**Kick-off: rimless eyeglasses**

Our retail customer wants rimless eyeglasses for adults who wear them as fashion: clear lenses without optical power, no frame round them, and temples that fold. Plan for 100,000 pairs a year at a factory cost of no more than €9 a pair.

**Look.** Each lens is at least 50 mm wide and 30 mm high, and its edge should catch the light. Visible metal is gold in colour and stays so against skin and sweat. ISO 12870 applies, including its limit on nickel release.

**Wear**
- No more than 30 g.
- Heads 140 to 160 mm wide at the ears, gripped with 0.5 to 1.5 N on each side. Nothing may stay bent after 1.5 N.
- The front must settle by itself on noses whose sides differ by 5 degrees either way. An optician must be able to raise or lower it with pliers.

**Handling**
- Each temple opens to a firm stop and moves under 0.05 to 0.3 N at its far end.
- With the middle held and 2 N pressed down at one hinge, the lens may turn no more than 2 degrees at its fixings.
- Folded, the glasses go into the customer's hard case, 160 x 60 x 40 mm inside.

**Service.** Opticians must be able to change a lens or a temple with ordinary hand tools. Any threaded joint they service uses the threads they stock: M1.4 x 0.3, or M1 x 0.25 for the smallest.

**Us.** We make small metal and plastic parts. We cannot swage wire, and assembly is bench work by hand, so every extra piece costs us.

---

**The lens is the frame**

With no rim, everything between the ears and the nose passes through the lenses. The head pushes each temple outward with up to 1.5 N. I put the ear bend about 109 mm behind the bridge, so the bridge and the inner lens joints see 1.5 x 109 = 164 N mm. The second case is 2 N pressed down at a hinge. The hinge sits 54.5 mm outboard of the inner lens fixing, so it tries to turn the lens with 109 N mm.

Glass loses on mass. A lens 55 x 36 mm and 2.5 thick holds about 4.5 cm³, which is 11 g in glass and 5.4 g in polycarbonate. Two glass lenses would take the pair from 26 g to about 38 g. Acrylic is more brittle round holes. I take polycarbonate, injection moulded and hard coated. Bending stiffness goes with the cube of thickness, so a 2.0 lens would be half as stiff as the 2.5 one. Facets 1.5 wide in front and 2 wide behind give the edge its sparkle.

Glue cannot be serviced, and pins pressed into plastic sleeves need their own cutters and pliers. Bolts suit the optician's threads, so I bolt. Polycarbonate cracks round tight or sharp fits, so a bought nylon bush of 2.0 lines each 2.1 hole, and nylon covers both faces. Thread locker crazes polycarbonate, so the nuts lock by a nylon insert.

**Keeping the lens from turning**

One bolt is a pivot, so each joint needs a second contact. At the outer edge I use two studs, 5.2 apart. Two more at the nose would add a stud, bush, washer, nut and cap on each side: ten more pieces a pair, with a second dome further into view. Instead the bridge carries a lug, 1.08 wide, in a 1.2 notch in the lens edge. After coating, about 0.025 is left on each side of the lug, 0.035 round the bush and 0.03 between stud and bridge. Over the 5 mm from stud to lens edge that allows 0.09 / 5, or 1 degree either way from level. If friction gave no help, the lug would push on the notch with 109 / 4.2 = 26 N. Between notch and hole 2.05 of plastic remains.

The bridge is fixed behind the lenses, where the pad supports can start from its back. The end pieces lie in front. Both stacks are 4.9 thick: eye 1.8, lens 2.5 and two nylon layers of 0.3. One stud therefore serves all six places, which helps the price. The outer studs are brazed into the end pieces. A nose stud has its head on the other side of the lens from the bridge, so a hexagon on its shank slides in a hexagonal eye. It cannot turn, yet the nut still clamps the lens.

**Small metal under a long lever**

The bridge's weakest section is across the eye, where 1.5 x 1.8 remains at the hexagon's corners. If it took the whole moment, the stress would be 164 / (1.5 x 1.8² / 6) = 200 MPa. Sintered 316L yields near 175, so it would bend. Stainless 420 yields at about 345 even when annealed, so brazing heat does not spoil it. It resists sweat less well and depends on its coating: gold on a nickel-free undercoat, under clear lacquer.

Bridge, end pieces, collars and hinge forks are metal injection moulded. Their curves, cored eyes and sockets would take many cuts from bar, and 100,000 or more of each pays for the moulds. The bridge and end pieces follow the mould: edges are rounded on the seen side and square at the parting. The end piece is the same above and below its middle, so it turns over to serve the other side. Its two rails, 1.4 high with a 1.4 slot between them, see about 130 MPa.

**Grip and fold**

A spring hinge would limit the force on wide heads, but it is a costly mechanism and the frame is already springy. I estimate 0.08 N per mm at the ear bend, still to be tested. The temples toe in by 3.5 degrees, leaving 125.5 mm between the ear bends. A 140 head spreads each by 7.25 mm and gets 0.58 N; a 160 head spreads each by 17.25 mm and gets 1.38 N, so a plain hinge will do if a sample confirms that stiffness. At 2 degrees a 140 head would get only 0.36 N, and at 4 degrees a 160 head would get about 1.45 N.

The hinge axis lies 16 mm behind the lens front, so a folded temple passes behind the nose pads. It also lies 2.6 inboard of the temple's centre. On opening, the front of a collar on the temple butts on the end piece. At 1.5 N the stop and the pin carry about 50 N. The collar's knuckle, 1.3 thick, sits in a fork gap milled to the same 1.3. Plating makes it about 0.015 tight, and the fork's thin top knuckle, 0.6 thick, presses as a spring. The M1.4 screw adds friction when tightened, and has five turns in the bottom knuckle.

Swaged wire would be the natural temple, but we cannot make it. I blank it from 1.4 nickel silver strip and buff the edges round. The slot and the rails beside it are also 1.4, no narrower than the strip is thick, so the punch survives. At the slot's front the rails see 1.5 x 90 / 0.77 = 175 MPa. That is about where annealed nickel silver yields, so the rails sit in cooled jaws while the collar is brazed on. Bought acetate tips push on warm over the core.

**On the nose**

Bought 13 mm silicone pads hang on M1 screws in bought boxes and rock 8 degrees each way. Each box is brazed to an arm of 1.1 stainless wire, which pliers can re-bend. The arm is bent in one plane and turned 16 degrees in its socket, so one part does both sides.

**Order of work**

Braze pad arms and boxes to the bridge, outer studs and forks to the end pieces, and collars to the temples. Polish, plate and lacquer, keeping lacquer off threads and hinge faces. Push on the tips. Fit the pads while their screws are easy to reach. Put bushes, nose stud and wide washer in each lens, slide it onto the bridge, level it and tighten. Bolt on the end pieces, push on the soft caps, then fit the temples and set their friction.

**Check against the brief**

- Volume: moulded, blanked, headed and bought parts suit it, but bench time for 53 pieces a pair is still to be worked out.
- €9: not costed. One stud for six places, end pieces, collars and pad arms common to both sides, a plain hinge and stock fittings serve it.
- Lens 50 x 30: met, 55 x 36.
- No optical power: met as drawn. Both faces share a centre, which leaves about -0.02 dioptre.
- 30 g: met, 26 g.
- Gold colour, sweat, ISO 12870: to be tested. Nickel silver and 420 both rely on the coating.
- Grip: to be tested. By the estimate, heads from 140 to 160 get 0.58 to 1.38 N. That stays within 0.5 to 1.5 N only if the stiffness lies between 0.07 and 0.087 N per mm, so it must be measured on a sample before the end pieces' mould is cut, and their toe-in corrected if it lies outside. Half a degree too little toe-in also takes a 140 head down to 0.5 N, so it needs a tolerance.
- No set at 1.5 N: the metal passes by the sums above, as long as the temples' rails keep their temper in brazing, which brazed samples must show. The lens sees an estimated 22 MPa at its holes; to be tested.
- Nose sides, 5 degrees: met, 8. Height by pliers: met.
- Firm stop: met, at 86.5 degrees from the front.
- Temple force: to be tested. The fork's spring alone gives an estimated 0.06 N, and the screw will need retightening now and then. With each hinge face placed within 0.02, the fit may come out loose or far tighter, so forks and collars must be paired by size.
- Lens turning: by sums the play is 1 degree from level but 2.1 from stop to stop, and more at the lens's tolerances. The lug needs a closer fit, then to be tested under 2 N.
- Case: met, about 144 x 46 x 30 folded.
- Hand tools and threads: met. With the lenses in, only a driver of up to 2 mm reaches the pad screws.

Two more points stay open. A folded tip rests on the far lens's hard coat and can scratch it, so the hinge needs a fold stop. The front stands nearly square to the temples, with only about 1 degree of forward tilt from the lenses' curve; the buyer must be asked about that.

design.py (build123d, millimetres) builds the pieces and their assembly, and ends with product, the parts list, where each made piece names the folder of its shop programs.

FILE: design.py
"""Rimless eyeglasses: two faceted lenses bolted to a bridge and to two end pieces, with folding temples and rocking nose pads."""
from math import asin, degrees, hypot, radians, sqrt, tan

from build123d import *


# Lens. x runs from the middle of the bridge, y back from the lens's front, z up from the bridge's studs.
# Right and left are as seen from the front, not the wearer's.
LENS_OUTLINE = [(9.2, 11.3), (37, 13.8), (61.9, 13.4), (63.9, -3), (62.4, -20.7), (37, -22.5), (10.6, -21.2), (8.5, -3)]  # corner, crown, corner, ...
LENS_CORNER = 3.5
FRONT_FACET, BACK_FACET = (1.5, 1.1), (2, 0.7)  # wide, deep
LENS_R, LENS_T = 200, 2.5  # base curve and thickness
NOSE_X, STUD_SPAN, STUD_PITCH = 13.5, 47.1, 5.2
NOTCH_X, NOTCH_W = 10.4, 1.2  # takes the bridge's lug
LENS_HOLE = 2.1  # clears the bush after the hard coat: polycarbonate cracks round a tight fit

# Lens fixings, M1.4 x 0.3. Nylon lines each hole and covers both faces round it, so that no metal is clamped on the lens.
THREAD, PITCH, HOLE = 1.4, 0.3, 1.5
DOME_D, DOME_H, DOME_RIM = 2.8, 1.2, 0.3
STUD_L, SHANK_D, SHANK_L, STUD_CONE = 7.6, 1.6, 4, 0.2  # the shank fills the bush
HEX_AF, HEX_L = 1.4, 1.3  # the shank's end is a hexagon
EYE_D, EYE_T = 3.1, 1.8
BRAZED_EYE = 1.7  # the outer studs are brazed in
HEX_EYE = HEX_AF + 0.1  # a nose stud can't turn in the bridge, but slides, so that its nut clamps the lens
BUSH_D, BUSH_L = 2, 2.3  # the sleeve lines the lens's hole; its flange has the washer's sizes
WASHER_D, WASHER_T = 3.2, 0.3
BRIDGE_WASHER_D, BRIDGE_WASHER_HOLE = 5, 1.7  # wide, to spread the temple's moment along the bridge's tab
NUT_AF, NUT_H, NUT_RING = 3, 1.5, 0.3  # the ring holds the nylon insert
CAP_D, CAP_H, CAP_BORE, CAP_DEPTH = 2.6, 2.1, 1.15, 1.5  # the thread bites into the soft bore
GRIP = EYE_T + LENS_T + 2 * WASHER_T
THREAD_FROM = SHANK_L + STUD_CONE + PITCH

# Bridge
BAR_HALF, BAR_H, BAR_T, BAR_BOW = 8.2, 2.4, 2.8, 1
LUG_W = NOTCH_W - 0.12  # a close slip fit in the notch once both are coated
LUG_L, LUG_FRONT, LUG_END_GAP, LUG_LEAD = 2.4, 0.3, 0.2, 0.2
BRIDGE_BACK = LENS_T + WASHER_T + EYE_T

# Pad arm, box and pad; the pad screw is M1 x 0.25
ARM_D, ARM_X, ARM_SPLAY, ARM_R = 1.1, 7.1, 16, 1.2
ARM_FEEDS, ARM_BENDS = (1.4, 8.3, 1.7), (85, 10)
SOCKET_D, SOCKET_DEPTH = 1.2, 1.4  # blind, in the bridge's back and the box's neck: each brazed end of the arm stands on a floor
BOX_L, BOX_W, BOX_H, BOX_R, BOX_NECK_D = 2.8, 3.5, 3.4, 1.1, 1.9
POCKET_W, POCKET_H, SOCKET_FLOOR = 1.15, 2.4, 1.5  # the floor lies so far above the screw
PAD_THREAD, PAD_PITCH, PAD_HOLE, STEM_HOLE = 1, 0.25, 1.1, 1.2
PAD_SCREW_L, PAD_HEAD_D, PAD_HEAD_H = 3.5, 1.6, 0.5  # the head seats on the box, so the stem stays free
STEM_T, STEM_H, PLATE_D, PLATE_T = 1, 2, 5.5, 1  # the pad's clear insert
PAD_L, PAD_W, PAD_T, PAD_LIP, PAD_BACK, PAD_DROP, PAD_YAW = 13, 8, 2.1, 0.5, 1.7, 0.8, 34
PAD_ROCK = 8  # until the stem meets the box

# End piece
RAIL_H, SLOT_H, RAIL_EDGE = 1.4, 1.4, 0.6
CROSS_X, CROSS_W, CROSS_T = 4.7, 2.2, 1.4
RAIL_RUN, RAIL_R, RAIL_TAIL, WEB_L, WEB_T = 6.7, 4.4, 5.7, 3.4, 1.5
TOE_IN = 3.5  # leaves 125.5 between the ear bends, so that even a narrow head spreads them
SIDE_H = 2 * RAIL_H + SLOT_H

# Hinge, on a screw M1.4 x 0.3
BARREL_D, SWING_PLAY = 3, 0.2
FOOT_L, FOOT_T, FOOT_TAPER, FORK_ROOT = 5.6, 0.6, 35, 3.2  # brazed ahead of the root only, so that the top knuckle can spring
KEY_H = SLOT_H - 0.04  # the fork's key lies between the rails and butts on the web, which places the hinge for brazing
TOP_KNUCKLE, KNUCKLE_T, BOTTOM_KNUCKLE, KNUCKLE_HOLE = 0.6, 1.3, 1.5, 1.45  # one knuckle between two
FORK_GAP = KNUCKLE_T  # both are milled; plated, they are 0.015 tight: the top knuckle presses as a spring, and the screw adds to it
BOSS_D, BOSS_H, BOSS_LEAD = 2.3, 0.1, 0.3  # the middle knuckle's rubbing faces, with a ramp that leads it into the fork
HINGE_SCREW_L, HINGE_PLAIN, HINGE_HEAD_D, HINGE_HEAD_H = 3.4, 1.5, 2.5, 0.5  # JCIS 10-70 pan head
COLLAR_L, COLLAR_T, COLLAR_H, COLLAR_R, RIBS, RIB_R = 4.5, 2.7, 4.7, 0.8, 3, 0.2
TANG_L, TANG_H, BRAZE_GAP = 3, 3.2, 0.05
FORK_TOP, FORK_BOTTOM = FORK_GAP / 2 + TOP_KNUCKLE, -FORK_GAP / 2 - BOTTOM_KNUCKLE
HINGE_IN = BARREL_D / 2 + SWING_PLAY + EYE_T / 2
FOLD = 87  # until the tip rests on the far lens's hard coat; the second temple stops a little sooner, on the first

# Temple and tip; lengths run back from the hinge
TEMPLE_T, SHAFT_H, TEMPLE_EDGE = 1.4, 2, 0.4  # blanked and buffed round instead of coined
SLOT_FROM, SLOT_TO, NECK = 6, 28, 31
CORE_H, CORE_TAIL, CORE_END_R = 1.2, 42, 0.5  # blanked square where a swaged core is round
TIP_FROM, EAR_AT, EAR_R, EAR_ANGLE, EAR_LEAN = 71.5, 97, 20, 45, 21
TIP_D, TIP_TAIL, FLARE_FROM, PADDLE_W, PADDLE_R, PADDLE_SKEW = 3.4, 46.5, 13, 8.4, 2.2, 1.5
TIP_GRIP = 0.05  # the bore is so much narrower than the core

TILT, HEIGHT = 4, 22.2

# Worked out from the sizes above
WRAP = degrees(asin(STUD_SPAN / LENS_R))
RAIL_TURN = 90 - WRAP + TOE_IN
RAIL_END = Pos(RAIL_RUN, RAIL_R) * Rot(0, 0, RAIL_TURN - 90) * Pos(RAIL_R, RAIL_TAIL)
TAIL = Pos(EAR_AT, 0) * Rot(0, 0, -EAR_ANGLE)
UP = (Align.CENTER, Align.CENTER, Align.MIN)
DOWN = (Align.CENTER, Align.CENTER, Align.MAX)


def outer_mount(side):
    """On the lens's front between the outer studs, y square into the lens. side: 1 right, -1 left."""
    return Pos(side * NOSE_X, LENS_R) * Rot(0, 0, side * WRAP) * Pos(0, -sqrt(LENS_R**2 - (STUD_PITCH / 2) ** 2))


def lens_seats(side):
    """The three holes on the lens's front, z out of the lens: nose, upper outer, lower outer."""
    outer = [outer_mount(side) * Pos(0, 0, z) for z in (STUD_PITCH / 2, -STUD_PITCH / 2)]
    return [place * Rot(90, 0, 0) for place in (Pos(side * NOSE_X, 0), *outer)]


def ear_plane(side):
    """The plane of the ear bend, which leans in toward the head: x along the temple, y up."""
    return Plane(Rot(0, side * EAR_LEAN, 0) * Plane.YZ.location)


def make_lens(side, machined=True):
    points = [(side * x, z) for x, z in LENS_OUTLINE + LENS_OUTLINE[:1]]
    with BuildPart() as lens:
        with BuildSketch(Plane.XZ) as outline:
            with BuildLine():
                for k in range(0, len(LENS_OUTLINE), 2):
                    ThreePointArc(points[k : k + 3])
            make_face()
            fillet(outline.vertices(), LENS_CORNER)
        extrude(amount=LENS_R / 10, both=True)
        with Locations((side * NOSE_X, LENS_R)):
            Sphere(LENS_R, mode=Mode.INTERSECT)
            Sphere(LENS_R - LENS_T, mode=Mode.SUBTRACT)
        for k, (width, depth) in enumerate((FRONT_FACET, BACK_FACET)):
            face = lens.faces().filter_by(GeomType.SPHERE).sort_by(Axis.Y)[k]
            chamfer(face.edges(), width, depth, reference=face)
        if machined:
            with BuildSketch(Plane.XZ):
                SlotOverall(2 * NOTCH_X, NOTCH_W)
            extrude(amount=2 * LENS_T, both=True, mode=Mode.SUBTRACT)
            with Locations(lens_seats(side)):
                Cylinder(LENS_HOLE / 2, 4 * LENS_T, mode=Mode.SUBTRACT)
    return lens.part


def make_bridge():
    """A bowed bar between the lenses, with an eyed tab behind each."""
    with BuildPart() as bridge:
        with BuildSketch():
            with BuildLine():
                front, rear = [ThreePointArc((-BAR_HALF, y), (0, y - BAR_BOW), (BAR_HALF, y)) for y in (BRIDGE_BACK - BAR_T, BRIDGE_BACK)]
                Line(front @ 0, rear @ 0)
                Line(front @ 1, rear @ 1)
            make_face()
        extrude(amount=BAR_H / 2, both=True)
        fillet(bridge.edges().filter_by(GeomType.CIRCLE).group_by(Axis.Y)[0], BAR_H / 2 - 0.1)
        back = Plane.XZ.offset(-BRIDGE_BACK)
        with BuildSketch(back):  # tabs and eyes, behind the lenses
            with GridLocations(NOSE_X + BAR_HALF, 0, 2, 1):
                Rectangle(NOSE_X - BAR_HALF, BAR_H)
            with GridLocations(2 * NOSE_X, 0, 2, 1):
                Circle(EYE_D / 2)
                RegularPolygon(HEX_EYE / 2, 6, major_radius=False, mode=Mode.SUBTRACT)
        extrude(amount=EYE_T)
        with BuildSketch(back):  # lugs, which keep the lenses from turning
            with GridLocations(2 * (NOTCH_X - LUG_END_GAP) - LUG_L, 0, 2, 1):
                RectangleRounded(LUG_L, LUG_W, LUG_W / 3)
        extrude(amount=BRIDGE_BACK - LUG_FRONT)
        chamfer(bridge.edges().group_by(Axis.Y)[0], LUG_LEAD)
        with BuildSketch(back):
            with GridLocations(2 * ARM_X, 0, 2, 1):
                Circle(SOCKET_D / 2)
        extrude(amount=SOCKET_DEPTH, mode=Mode.SUBTRACT)
    return bridge.part


def arm_path():
    """From the floor of its socket: back, down, and a little forward again."""
    with BuildLine() as path:
        end, heading = Vector(0, 0), Vector(1, 0)
        for feed, bend in zip(ARM_FEEDS, (*ARM_BENDS, 0)):
            end = Line(end, end + heading * feed) @ 1
            if bend:
                centre = end + heading.rotate(Axis.Z, -90) * ARM_R
                end = RadiusArc(end, centre + (end - centre).rotate(Axis.Z, -bend), ARM_R) @ 1
                heading = heading.rotate(Axis.Z, -bend)
    return Plane.YZ * Wire(path.edges())


def make_pad_arm():
    with BuildPart() as arm:
        with BuildSketch(Plane.XZ):
            Circle(ARM_D / 2)
        sweep(path=arm_path())
    return arm.part


def make_pad_box():
    """A short tube along x, across the screw's axis, with a neck for the arm. The front wall clears the screw, the rear one is tapped."""
    with BuildPart() as box:
        with BuildSketch(Plane.YZ):
            RectangleRounded(BOX_W, BOX_H, BOX_R)
        extrude(amount=BOX_L / 2, both=True)
        fillet(box.edges().group_by(Axis.X)[0] + box.edges().group_by(Axis.X)[-1], 0.3)
        Cylinder(BOX_NECK_D / 2, SOCKET_FLOOR + SOCKET_DEPTH, align=UP)
        Box(BOX_L, POCKET_W, POCKET_H, mode=Mode.SUBTRACT)
        with Locations((0, 0, SOCKET_FLOOR)):
            Cylinder(SOCKET_D / 2, SOCKET_DEPTH, align=UP, mode=Mode.SUBTRACT)
        with Locations(Plane.XZ):
            Cylinder(PAD_THREAD / 2, BOX_W, mode=Mode.SUBTRACT)
            Cylinder(PAD_HOLE / 2, BOX_W, align=UP, mode=Mode.SUBTRACT)
    return box.part


def make_pad_insert():
    with BuildPart() as insert:
        with BuildSketch(Plane.YZ.offset(-PAD_BACK - PAD_LIP)):
            Circle(PLATE_D / 2)
        extrude(amount=-PLATE_T)
        with BuildSketch(Plane.XZ):  # pierced stem
            Rectangle(PAD_BACK + PAD_LIP, STEM_H, align=(Align.MAX, Align.CENTER))
            Circle(STEM_H / 2)
            Circle(STEM_HOLE / 2, mode=Mode.SUBTRACT)
        extrude(amount=STEM_T / 2, both=True)
    return insert.part


def make_nose_pad():
    insert = make_pad_insert()
    with BuildPart() as pad:
        with BuildSketch(Plane.YZ.offset(-PAD_BACK)):
            with Locations((0, -PAD_DROP)):
                Ellipse(PAD_W / 2, PAD_L / 2)
        extrude(amount=-PAD_T)
        fillet(pad.edges().group_by(Axis.X)[0], PAD_T - 2 * PAD_LIP + 0.2)
        fillet(pad.edges().group_by(Axis.X)[-1], PAD_LIP)
        add(insert, mode=Mode.SUBTRACT)
    return pad.part


def rail_path():
    """The flat inner side of the end piece's rails, seen from above."""
    inner = RAIL_END * Pos(-EYE_T / 2, 0)
    corner = RAIL_RUN + (RAIL_R - EYE_T / 2) * tan(radians(RAIL_TURN / 2))
    with BuildLine() as path:
        FilletPolyline((CROSS_X - CROSS_W / 2, EYE_T / 2), (corner, EYE_T / 2), inner.position, radius=RAIL_R - EYE_T / 2)
    return Wire(path.edges())


def make_end_piece():
    """Around the point between its eyes; turned over, it serves the other side."""
    back = Plane.XZ.offset(-EYE_T / 2)
    with BuildPart() as end:
        with BuildSketch(Plane.YZ) as prongs:
            with GridLocations(0, STUD_PITCH, 1, 2):
                Rectangle(EYE_T, RAIL_H)
            fillet(prongs.vertices().group_by(Axis.X)[0], RAIL_EDGE)
        extrude(amount=CROSS_X + CROSS_W / 2)
        fillet(end.edges().group_by(Axis.X)[-1].filter_by_position(Axis.Y, -EYE_T, EYE_T / 4), RAIL_EDGE / 2)
        with BuildSketch(back):
            with GridLocations(0, STUD_PITCH, 1, 2):
                Circle(EYE_D / 2)
        extrude(amount=EYE_T)
        with BuildSketch(back):  # cross bar, flush with the back of the prongs and rails
            with Locations((CROSS_X, 0)):
                Rectangle(CROSS_W, STUD_PITCH)
        extrude(amount=CROSS_T)
        with BuildSketch(Plane.YZ.offset(CROSS_X - CROSS_W / 2)) as rails:
            with GridLocations(0, RAIL_H + SLOT_H, 1, 2):
                Rectangle(EYE_T, RAIL_H)
            fillet(rails.vertices().group_by(Axis.X)[0], RAIL_EDGE)
        sweep(path=rail_path())
        with Locations(RAIL_END * Pos(-EYE_T / 2, 0)):  # web: the stop for the fork's key and for the temple
            Box(WEB_T, WEB_L, RAIL_H + SLOT_H, align=(Align.MIN, Align.MAX, Align.CENTER))
        with BuildSketch(back):
            with GridLocations(0, STUD_PITCH, 1, 2):
                Circle(BRAZED_EYE / 2)
        extrude(amount=EYE_T, mode=Mode.SUBTRACT)
    return end.part


def make_hinge_fork(side, machined=True):
    """Around the hinge's axis. The top knuckle clears the screw, the bottom one is tapped. One blank, turned over, serves both sides."""
    land = HINGE_IN - EYE_T / 2
    inner, outer = (Vector(way * BARREL_D / 2, 0).rotate(Axis.Z, -way * FOOT_TAPER) for way in (-1, 1))
    foot = (0, 0), (inner.X, inner.Y), (land - FOOT_T, -FOOT_L), (land, -FOOT_L), (land, -FORK_ROOT), (outer.X, outer.Y)
    with BuildPart() as fork:
        with BuildSketch():
            Circle(BARREL_D / 2)
            Polygon(*[(side * x, y) for x, y in foot[::side]], align=None)
        extrude(amount=-FORK_BOTTOM, both=True)
        with Locations((side * (land + WEB_T / 2), -(WEB_L + FOOT_L) / 2)):  # key
            Box(WEB_T, FOOT_L - WEB_L, KEY_H)
        if machined:
            Box(2 * BARREL_D, 2 * FORK_ROOT, FORK_GAP, mode=Mode.SUBTRACT)
            with Locations((0, 0, FORK_TOP)):
                Box(2 * BARREL_D, 2 * FORK_ROOT, BOTTOM_KNUCKLE, align=UP, mode=Mode.SUBTRACT)
            Cylinder(THREAD / 2, -FORK_BOTTOM, align=DOWN, mode=Mode.SUBTRACT)
            Cylinder(HOLE / 2, FORK_TOP, align=UP, mode=Mode.SUBTRACT)
    return fork.part


def make_collar(stock=0):
    """Around the hinge's axis: three ribs, a socket for the temple's tang, and the middle knuckle. With stock: the blank, as sintered."""
    rib = COLLAR_L / RIBS
    with BuildPart() as collar:
        with BuildSketch(Plane.XZ):
            with Locations((HINGE_IN, 0)):
                RectangleRounded(COLLAR_T, COLLAR_H, COLLAR_R)
        extrude(amount=-rib)
        fillet(collar.edges().group_by(Axis.Y)[0] + collar.edges().group_by(Axis.Y)[-1], RIB_R)
        first = collar.part
        with Locations([(0, k * rib) for k in range(1, RIBS)]):
            add(first)
        Cylinder(BARREL_D / 2 + SWING_PLAY, COLLAR_H, mode=Mode.SUBTRACT)
        with BuildSketch():
            Circle(BARREL_D / 2)
            Polygon((0, 0), (HINGE_IN, 0), (HINGE_IN, 2 * rib), (HINGE_IN - COLLAR_T / 2, 2 * rib), Vector(0, BARREL_D / 2).rotate(Axis.Z, 45), align=None)
        extrude(amount=KNUCKLE_T / 2 - BOSS_H, both=True)
        with Locations([face.offset(KNUCKLE_T / 2 - BOSS_H) for face in (Plane.XY, -Plane.XY)]):
            Cone(BOSS_D / 2 + BOSS_LEAD, BOSS_D / 2, BOSS_H, align=UP)
        if stock:
            Cylinder(BOSS_D / 2, KNUCKLE_T + 2 * stock)
        else:
            Cylinder(KNUCKLE_HOLE / 2, KNUCKLE_T, mode=Mode.SUBTRACT)
        with Locations((HINGE_IN, COLLAR_L)):
            Box(TEMPLE_T + 2 * BRAZE_GAP, 2 * TANG_L, TANG_H + 2 * BRAZE_GAP, mode=Mode.SUBTRACT)
    return collar.part


def temple_outline():
    """Upper half of the temple's straight part, from the tang to the core: along, up, corner radius."""
    shoulder = COLLAR_L + 2 * BRAZE_GAP
    return [(COLLAR_L - TANG_L, TANG_H / 2, 0.7), (shoulder, TANG_H / 2, 0.7), (shoulder + 0.6, SIDE_H / 2, 0.7), (NECK - 1.5, SIDE_H / 2, 2),
            (NECK, SHAFT_H / 2, 1.5), (TIP_FROM - 1, SHAFT_H / 2, 0.7), (TIP_FROM - 0.4, CORE_H / 2, 0.7), (TIP_FROM, CORE_H / 2, 0)]


def make_core(side, thickness):
    """The part of the temple that lies in the tip."""
    with BuildPart() as core:
        with BuildLine() as path:
            FilletPolyline((TIP_FROM, 0), (EAR_AT, 0), (TAIL * Pos(CORE_TAIL, 0)).position, radius=EAR_R)
        with BuildSketch(Plane.XZ.offset(-TIP_FROM)):
            Rectangle(thickness, CORE_H)
        sweep(path=ear_plane(side) * Wire(path.edges()))
        end = core.faces().sort_by(Axis.Y)[-1]
        fillet(end.edges().sort_by(SortBy.LENGTH)[-2:], CORE_END_R)
    return core.part


def make_temple(side):
    upper, core = temple_outline(), make_core(side, TEMPLE_T)
    with BuildPart() as temple:
        with BuildSketch(Plane.YZ) as blank:
            Polygon(*[(y, -z) for y, z, _ in upper], *[(y, z) for y, z, _ in upper[::-1]], align=None)
            for y, z, radius in upper:
                if radius:
                    fillet([v for v in blank.vertices() if hypot(v.X - y, abs(v.Y) - z) < 0.01], radius)
            with Locations(((SLOT_FROM + SLOT_TO) / 2, 0)):
                SlotOverall(SLOT_TO - SLOT_FROM, SLOT_H, mode=Mode.SUBTRACT)
        extrude(amount=TEMPLE_T / 2, both=True)
        fillet(temple.edges().filter_by(Plane.YZ).filter_by_position(Axis.Y, 0, TIP_FROM - 0.01), TEMPLE_EDGE)
        add(core)
    return temple.part


def make_tip(side):
    """In the plane of the ear bend: a bent stock sleeve, as it sits on the core."""
    # Pushed on warm along the bent core instead of being bent with it
    core = ear_plane(side).to_local_coords(make_core(side, TEMPLE_T - TIP_GRIP))
    half, mitre = TIP_D / 2, TIP_D / 2 * tan(radians(EAR_ANGLE / 2))
    paddle = (FLARE_FROM, half), (TIP_TAIL + PADDLE_SKEW, PADDLE_W / 2), (TIP_TAIL - PADDLE_SKEW, -PADDLE_W / 2), (FLARE_FROM, -half)
    tail = [(TAIL * Pos(x, y)).position for x, y in paddle]
    with BuildPart() as tip:
        with BuildSketch():
            with BuildLine():
                edge = FilletPolyline((TIP_FROM, half), (EAR_AT + mitre, half), *tail, (EAR_AT - mitre, -half), (TIP_FROM, -half),
                                      radius=(EAR_R + half, 3 * EAR_R, PADDLE_R, PADDLE_R, 3 * EAR_R, EAR_R - half))
                Line(edge @ 1, edge @ 0)
            make_face()
        extrude(amount=half, both=True)
        rims = tip.edges().filter_by(Plane.XY).filter_by_position(Axis.X, TIP_FROM + 1, 2 * EAR_AT)
        fillet(rims, half - 0.1)
        fillet(tip.edges().group_by(Axis.X)[0], 0.3)
        add(core, mode=Mode.SUBTRACT)
    return tip.part


def make_stud():
    with BuildPart() as stud:
        with BuildSketch(Plane.XZ):
            with BuildLine():
                Polyline((0, DOME_H), (0, -STUD_L), (THREAD / 2 - 0.2, -STUD_L), (THREAD / 2, 0.2 - STUD_L), (THREAD / 2, -SHANK_L - STUD_CONE),
                         (SHANK_D / 2, -SHANK_L), (SHANK_D / 2, 0), (DOME_D / 2, 0), (DOME_D / 2, DOME_RIM))
                TangentArc((0, DOME_H), (DOME_D / 2, DOME_RIM), tangent=(1, 0))
            make_face()
        revolve(axis=Axis.Z)
        with BuildSketch(Plane.XY.offset(HEX_L - SHANK_L)):
            Circle(SHANK_D)
            RegularPolygon(HEX_AF / 2, 6, major_radius=False, mode=Mode.SUBTRACT)
        extrude(amount=-HEX_L - STUD_CONE, mode=Mode.SUBTRACT)
    return stud.part


def make_cap():
    with BuildPart() as cap:
        Cylinder(CAP_D / 2, CAP_H, align=DOWN)
        fillet(cap.edges().sort_by(Axis.Z)[0], 0.8)
        CounterSinkHole(CAP_BORE / 2, HOLE / 2, CAP_DEPTH)
    return cap.part


def make_bush():
    """The flange stands on z = 0, the sleeve hangs below."""
    with BuildPart() as bush:
        Cylinder(WASHER_D / 2, WASHER_T, align=UP)
        Cylinder(BUSH_D / 2, BUSH_L, align=DOWN)
        Hole(SHANK_D / 2)
    return bush.part


def make_washer(outer, hole):
    with BuildPart() as washer:
        Cylinder(outer / 2, WASHER_T, align=DOWN)
        Hole(hole / 2)
    return washer.part


def make_nut():
    with BuildPart() as nut:
        with BuildSketch(Plane.XY.offset(NUT_RING)):
            RegularPolygon(NUT_AF / 2, 6, major_radius=False)
        extrude(amount=NUT_H - NUT_RING)
        Cylinder(CAP_D / 2, NUT_RING, align=UP)
        Hole(THREAD / 2)
    return nut.part


def make_screw(thread, length, head_d, head_h):
    """A cross-recessed optical screw."""
    with BuildPart() as screw:
        Cylinder(head_d / 2, head_h, align=UP)
        fillet(screw.edges().sort_by(Axis.Z)[-1], head_h / 2)
        Cylinder(thread / 2, length, align=DOWN)
        with Locations((0, 0, head_h)), PolarLocations(0, 2, angular_range=180):
            Box(0.65 * head_d, 0.15 * head_d, 1.2 * head_h, mode=Mode.SUBTRACT)
    return screw.part


if __name__ == "__main__":
    pose, sides = Pos(0, 0, HEIGHT) * Rot(TILT, 0, 0), (1, -1)

    over = {1: Location(), -1: Rot(0, 180, 0)}  # turns a right-hand piece over for the left
    seats = [pose * seat for s in sides for seat in lens_seats(s)]

    noses, outers = seats[::3], [seat for k, seat in enumerate(seats) if k % 3]
    heads = [seat * Pos(0, 0, WASHER_T + (EYE_T if k % 3 else 0)) for k, seat in enumerate(seats)]
    ends = {s: pose * outer_mount(s) * Pos(0, -WASHER_T - EYE_T / 2) * over[s] for s in sides}
    temples = {s: ends[s] * RAIL_END * over[s] for s in sides}
    hinges = {s: temples[s] * Pos(-s * HINGE_IN, 0) for s in sides}
    arms = {s: pose * Pos(s * ARM_X, BRIDGE_BACK - SOCKET_DEPTH) * Rot(0, -s * ARM_SPLAY, 0) for s in sides}
    pads = {s: arms[s] * Pos(arm_path() @ 1) * Rot(90 - sum(ARM_BENDS), 0, 0) * Pos(0, 0, -SOCKET_FLOOR) * Rot(0, 0, -s * PAD_YAW) for s in sides}
    pad_heads = {s: pads[s] * Rot(90, 0, 0) * Pos(0, 0, BOX_W / 2) for s in sides}
    stud, bush, nut, cap = make_stud(), make_bush(), make_nut(), make_cap()
    washer, bridge_washer = make_washer(WASHER_D, HOLE), make_washer(BRIDGE_WASHER_D, BRIDGE_WASHER_HOLE)
    arm, box, insert, pad = make_pad_arm(), make_pad_box(), make_pad_insert(), make_nose_pad()
    end_piece, collar = make_end_piece(), make_collar()
    hinge_screw = make_screw(THREAD, HINGE_SCREW_L, HINGE_HEAD_D, HINGE_HEAD_H)
    pad_screw = make_screw(PAD_THREAD, PAD_SCREW_L, PAD_HEAD_D, PAD_HEAD_H)
    assembly = Compound(children=[
        pose * make_bridge(),  # Bridge-1
        pose * make_lens(1),  # Right lens-1
        pose * make_lens(-1),  # Left lens-1
        *[head * stud for head in heads],  # Stud
        *[seat * bush for seat in seats],  # Bush
        *[seat * Pos(0, 0, -LENS_T) * washer for seat in outers],  # Washer
        *[seat * Pos(0, 0, -LENS_T) * bridge_washer for seat in noses],  # Bridge washer
        *[head * Pos(0, 0, -GRIP - NUT_H) * nut for head in heads],  # Nut
        *[head * Pos(0, 0, -GRIP - NUT_H) * cap for head in heads],  # Cap
        *[arms[s] * arm for s in sides],  # Pad arm
        *[pads[s] * box for s in sides],  # Pad box
        *[pads[s] * Rot(0, 0, 90 - 90 * s) * insert for s in sides],  # Pad insert
        *[pads[s] * Rot(0, 0, 90 - 90 * s) * pad for s in sides],  # Nose pad
        *[pad_heads[s] * pad_screw for s in sides],  # Pad screw
        *[ends[s] * end_piece for s in sides],  # End piece
        hinges[1] * make_hinge_fork(1),  # Right hinge fork-1
        hinges[-1] * make_hinge_fork(-1),  # Left hinge fork-1
        *[hinges[s] * Pos(0, 0, FORK_TOP) * hinge_screw for s in sides],  # Hinge screw
        *[hinges[s] * over[s] * collar for s in sides],  # Collar
        temples[1] * make_temple(1),  # Right temple-1
        temples[-1] * make_temple(-1),  # Left temple-1
        temples[1] * ear_plane(1).location * make_tip(1),  # Right tip-1
        temples[-1] * ear_plane(-1).location * make_tip(-1),  # Left tip-1
    ])

    def made(name, material, finish, **more):
        return {name: {"folder": name.lower().replace(" ", "_"), "material": material, "finish": finish, **more}}

    def bought(name, what, material, finish, **more):
        return {name: {"bought": what, "material": material, "finish": finish, **more}}

    def thread(male, d, pitch, start, end):
        return [{"male": male, "d": d, "pitch": pitch, "from": start, "to": end}]

    def joint(name, place, axis, limits, **more):
        return {"name": name, "type": "hinge", "on": "front", "moves": name, "at": place.position, "axis": axis, "range": limits, **more}

    def put(copies, place, way, travel):
        """A step of assembly: the copies come in along a way given in their own axes."""
        return {"put": copies, "from": (place * Pos(*way)).position - place.position, "travel": travel}

    def fixing(n):
        """The nut and cap that close fixing n."""
        return [put([f"{piece}-{n}"], seats[n - 1], (0, 0, -1), 4) for piece in ("Nut", "Cap")]

    steel, hands = "stainless steel 316", ((1, 1, "Right", "Left"), (2, -1, "Left", "Right"))
    frame_steel = "stainless steel 420"
    pad_unit = "screw-in silicone nose pad 13 mm"
    joins, joints, stops, bridge_steps, pad_steps, side_steps, bodies = [], [], [], [], [], [], {"front": []}
    for n, s, hand, other in hands:
        temple, tip, fork, lens = (f"{hand} {piece}-1" for piece in ("temple", "tip", "hinge fork", "lens"))
        fold, rock, nose = f"{hand.lower()} temple", f"{hand.lower()} pad", 3 * n - 2
        outer_studs = [f"Stud-{nose + 1}", f"Stud-{nose + 2}"]
        bodies |= {fold: [f"Collar-{n}", temple, tip], rock: [f"Pad insert-{n}", f"Nose pad-{n}"]}
        joins += [
            [f"Pad arm-{n}", "Bridge-1", "solder"],  # all are silver brazed by resistance heat, not soft soldered
            [f"Pad box-{n}", f"Pad arm-{n}", "solder"],
            [fork, f"End piece-{n}", "solder"],
            *[[stud, f"End piece-{n}", "solder"] for stud in outer_studs],
            [f"Collar-{n}", temple, "solder"],  # with the rails in cooled jaws, so that they keep their temper
            [tip, temple, "press"],
            *[[f"Cap-{k}", f"Stud-{k}", "press"] for k in range(nose, nose + 3)],
        ]
        joints += [
            joint(fold, hinges[s], Plane(hinges[s]).z_dir * s, [0, FOLD], holds_by=[fork, f"Collar-{n}"], lifted=True),
            # A pad hangs loose on its screw and wobbles a little sideways too; the nose sets it, and off the face it drops to a stop
            joint(rock, pads[s], Plane(pads[s]).y_dir, [-PAD_ROCK, PAD_ROCK], holds_by="load"),
        ]
        stops += [
            {"joint": fold, "at": 0, "between": [f"Collar-{n}", f"End piece-{n}"]},
            {"joint": fold, "at": FOLD, "between": [tip, f"{other} lens-1"]},
            *[{"joint": rock, "at": at, "between": [f"Pad insert-{n}", f"Pad box-{n}"]} for at in (-PAD_ROCK, PAD_ROCK)],
        ]
        bridge_steps += [put([f"Pad arm-{n}"], arms[s], (0, 1, 0), 5), put([f"Pad box-{n}"], pads[s], (0, 0, -1), 5)]
        pad_steps += [put(bodies[rock], pads[s], (-s, 0, 0), 4), put([f"Pad screw-{n}"], pad_heads[s], (0, 0, 1), 5)]
        side_steps += [
            {"group": f"{hand} glazing", "steps": [
                {"put": [lens]},
                *[put([f"Bush-{k}"], seats[k - 1], (0, 0, 1), 4) for k in range(nose, nose + 3)],
                put([f"Stud-{nose}"], seats[nose - 1], (0, 0, 1), 10),
                put([f"Bridge washer-{n}"], seats[nose - 1], (0, 0, -1), 6),
            ]},
            put([f"@{hand} glazing"], seats[nose - 1], (0, 0, 1), 10),
            *fixing(nose),
            {"group": f"{hand} end", "steps": [{"put": [f"End piece-{n}"]}, put(outer_studs, seats[nose], (0, 0, 1), 10), put([fork], hinges[s], (-s, 0, 0), 3)]},
            put([f"@{hand} end"], seats[nose], (0, 0, 1), 15),
            put([f"Washer-{2 * n - 1}", f"Washer-{2 * n}"], seats[nose], (0, 0, -1), 4),
            *fixing(nose + 1),
            *fixing(nose + 2),
            {"group": fold, "steps": [{"put": [temple]}, put([f"Collar-{n}"], hinges[s], (0, -1, 0), 6), {"put": [tip], "along": temple}]},
            put([f"@{fold}"], hinges[s], (0, 1, 0), 6),
            put([f"Hinge screw-{n}"], hinges[s], (0, 0, 1), 6),
        ]
    fork_thread = thread(False, THREAD, PITCH, [0, 0, -FORK_GAP / 2], [0, 0, FORK_BOTTOM])

    def flanks(x, y, width):
        """Two faces that are finished in one set-up."""
        return [{"at": [x, y, way * width / 2], "place": 0.02} for way in sides]

    tolerances = {"Collar": {"features": flanks(0, 1, KNUCKLE_T)}}
    for _, s, hand, _ in hands:
        bores = [(seat * Pos(0, 0, -LENS_T / 2)).position for seat in lens_seats(s)]
        holes = [{"at": bore, "d": LENS_HOLE, "size": [-0.02, 0.03]} for bore in bores]
        tolerances[f"{hand} lens"] = {"datums": bores[::2], "features": holes + flanks(s * (NOTCH_X - NOTCH_W), LENS_T / 2, NOTCH_W)}
        tolerances[f"{hand} hinge fork"] = {"features": flanks(0, 1, FORK_GAP)}
    product = {
        "name": "Rimless eyeglasses",
        "yearly": 100000,
        "pieces": {
            **made("Right lens", "PC", "clear"),  # hard coated
            **made("Left lens", "PC", "clear"),
            **made("Bridge", frame_steel, "gold"),  # all gold lies on a nickel-free undercoat, under clear lacquer
            **made("Pad arm", steel, "gold"),
            **made("End piece", frame_steel, "gold"),
            **made("Right hinge fork", frame_steel, "gold", threads=fork_thread),
            **made("Left hinge fork", frame_steel, "gold", threads=fork_thread),
            **made("Collar", frame_steel, "gold"),
            **made("Right temple", "nickel silver", "gold"),
            **made("Left temple", "nickel silver", "gold"),
            **made("Stud", steel, "gold", threads=thread(True, THREAD, PITCH, [0, 0, -STUD_L], [0, 0, -THREAD_FROM])),
            **bought("Pad box", "solder-on nose pad box, tapped M1", "nickel silver", "gold",
                     threads=thread(False, PAD_THREAD, PAD_PITCH, [0, POCKET_W / 2, 0], [0, BOX_W / 2, 0])),
            **bought("Pad insert", pad_unit, "PA6", "clear"),
            **bought("Nose pad", pad_unit, "silicone", "clear"),
            **bought("Right tip", "push-on temple tip 70 long for a flat core 1.4 x 1.2, bent to the right hand", "acetate", "clear"),
            **bought("Left tip", "push-on temple tip 70 long for a flat core 1.4 x 1.2, bent to the left hand", "acetate", "clear"),
            **bought("Cap", "rimless screw cap for M1.4", "TPE", "light grey plastic"),
            **bought("Bush", "flanged nylon lens bush 1.6 x 2 x 2.3, flange 3.2 x 0.3", "PA6", "clear"),
            **bought("Washer", "nylon lens washer 1.5 x 3.2 x 0.3", "PA6", "clear"),
            **bought("Bridge washer", "nylon washer 1.7 x 5 x 0.3", "PA6", "clear"),
            **bought("Nut", "optical lock nut M1.4 with nylon insert", "brass", "gold", threads=thread(False, THREAD, PITCH, [0, 0, 0], [0, 0, NUT_H])),
            **bought("Hinge screw", "optical hinge screw M1.4 x 3.4 with plain neck and nylon locking patch", steel, "gold",
                     threads=thread(True, THREAD, PITCH, [0, 0, -HINGE_PLAIN], [0, 0, -HINGE_SCREW_L])),
            **bought("Pad screw", "optical nose pad screw M1 x 3.5 with nylon locking patch", steel, "gold",
                     threads=thread(True, PAD_THREAD, PAD_PITCH, [0, 0, 0], [0, 0, -PAD_SCREW_L])),
        },
        "bodies": bodies,
        "joins": joins,
        "joints": joints,
        "stops": stops,
        "order": [{"put": ["Bridge-1"]}, *bridge_steps, *pad_steps, *side_steps],
        "tolerances": tolerances,
        # The load is the head's push on each temple at its stop
        "spec": {"size": [144, 150, 37], "grams": 26, "loads": [{"joint": f"{hand} temple", "newtons": 1.5} for hand in ("right", "left")]},
        "show": [
            {"move": {"left temple": FOLD}, "seconds": 1.5},
            {"move": {"right temple": FOLD - 4}, "seconds": 1.5},
            {"move": {"right temple": 0}, "seconds": 1.2},
            {"move": {"left temple": 0}, "seconds": 1.2},
            {"move": {"right pad": PAD_ROCK, "left pad": -PAD_ROCK}, "seconds": 0.4},
            {"move": {"right pad": 0, "left pad": 0}, "seconds": 0.4},
        ],
    }
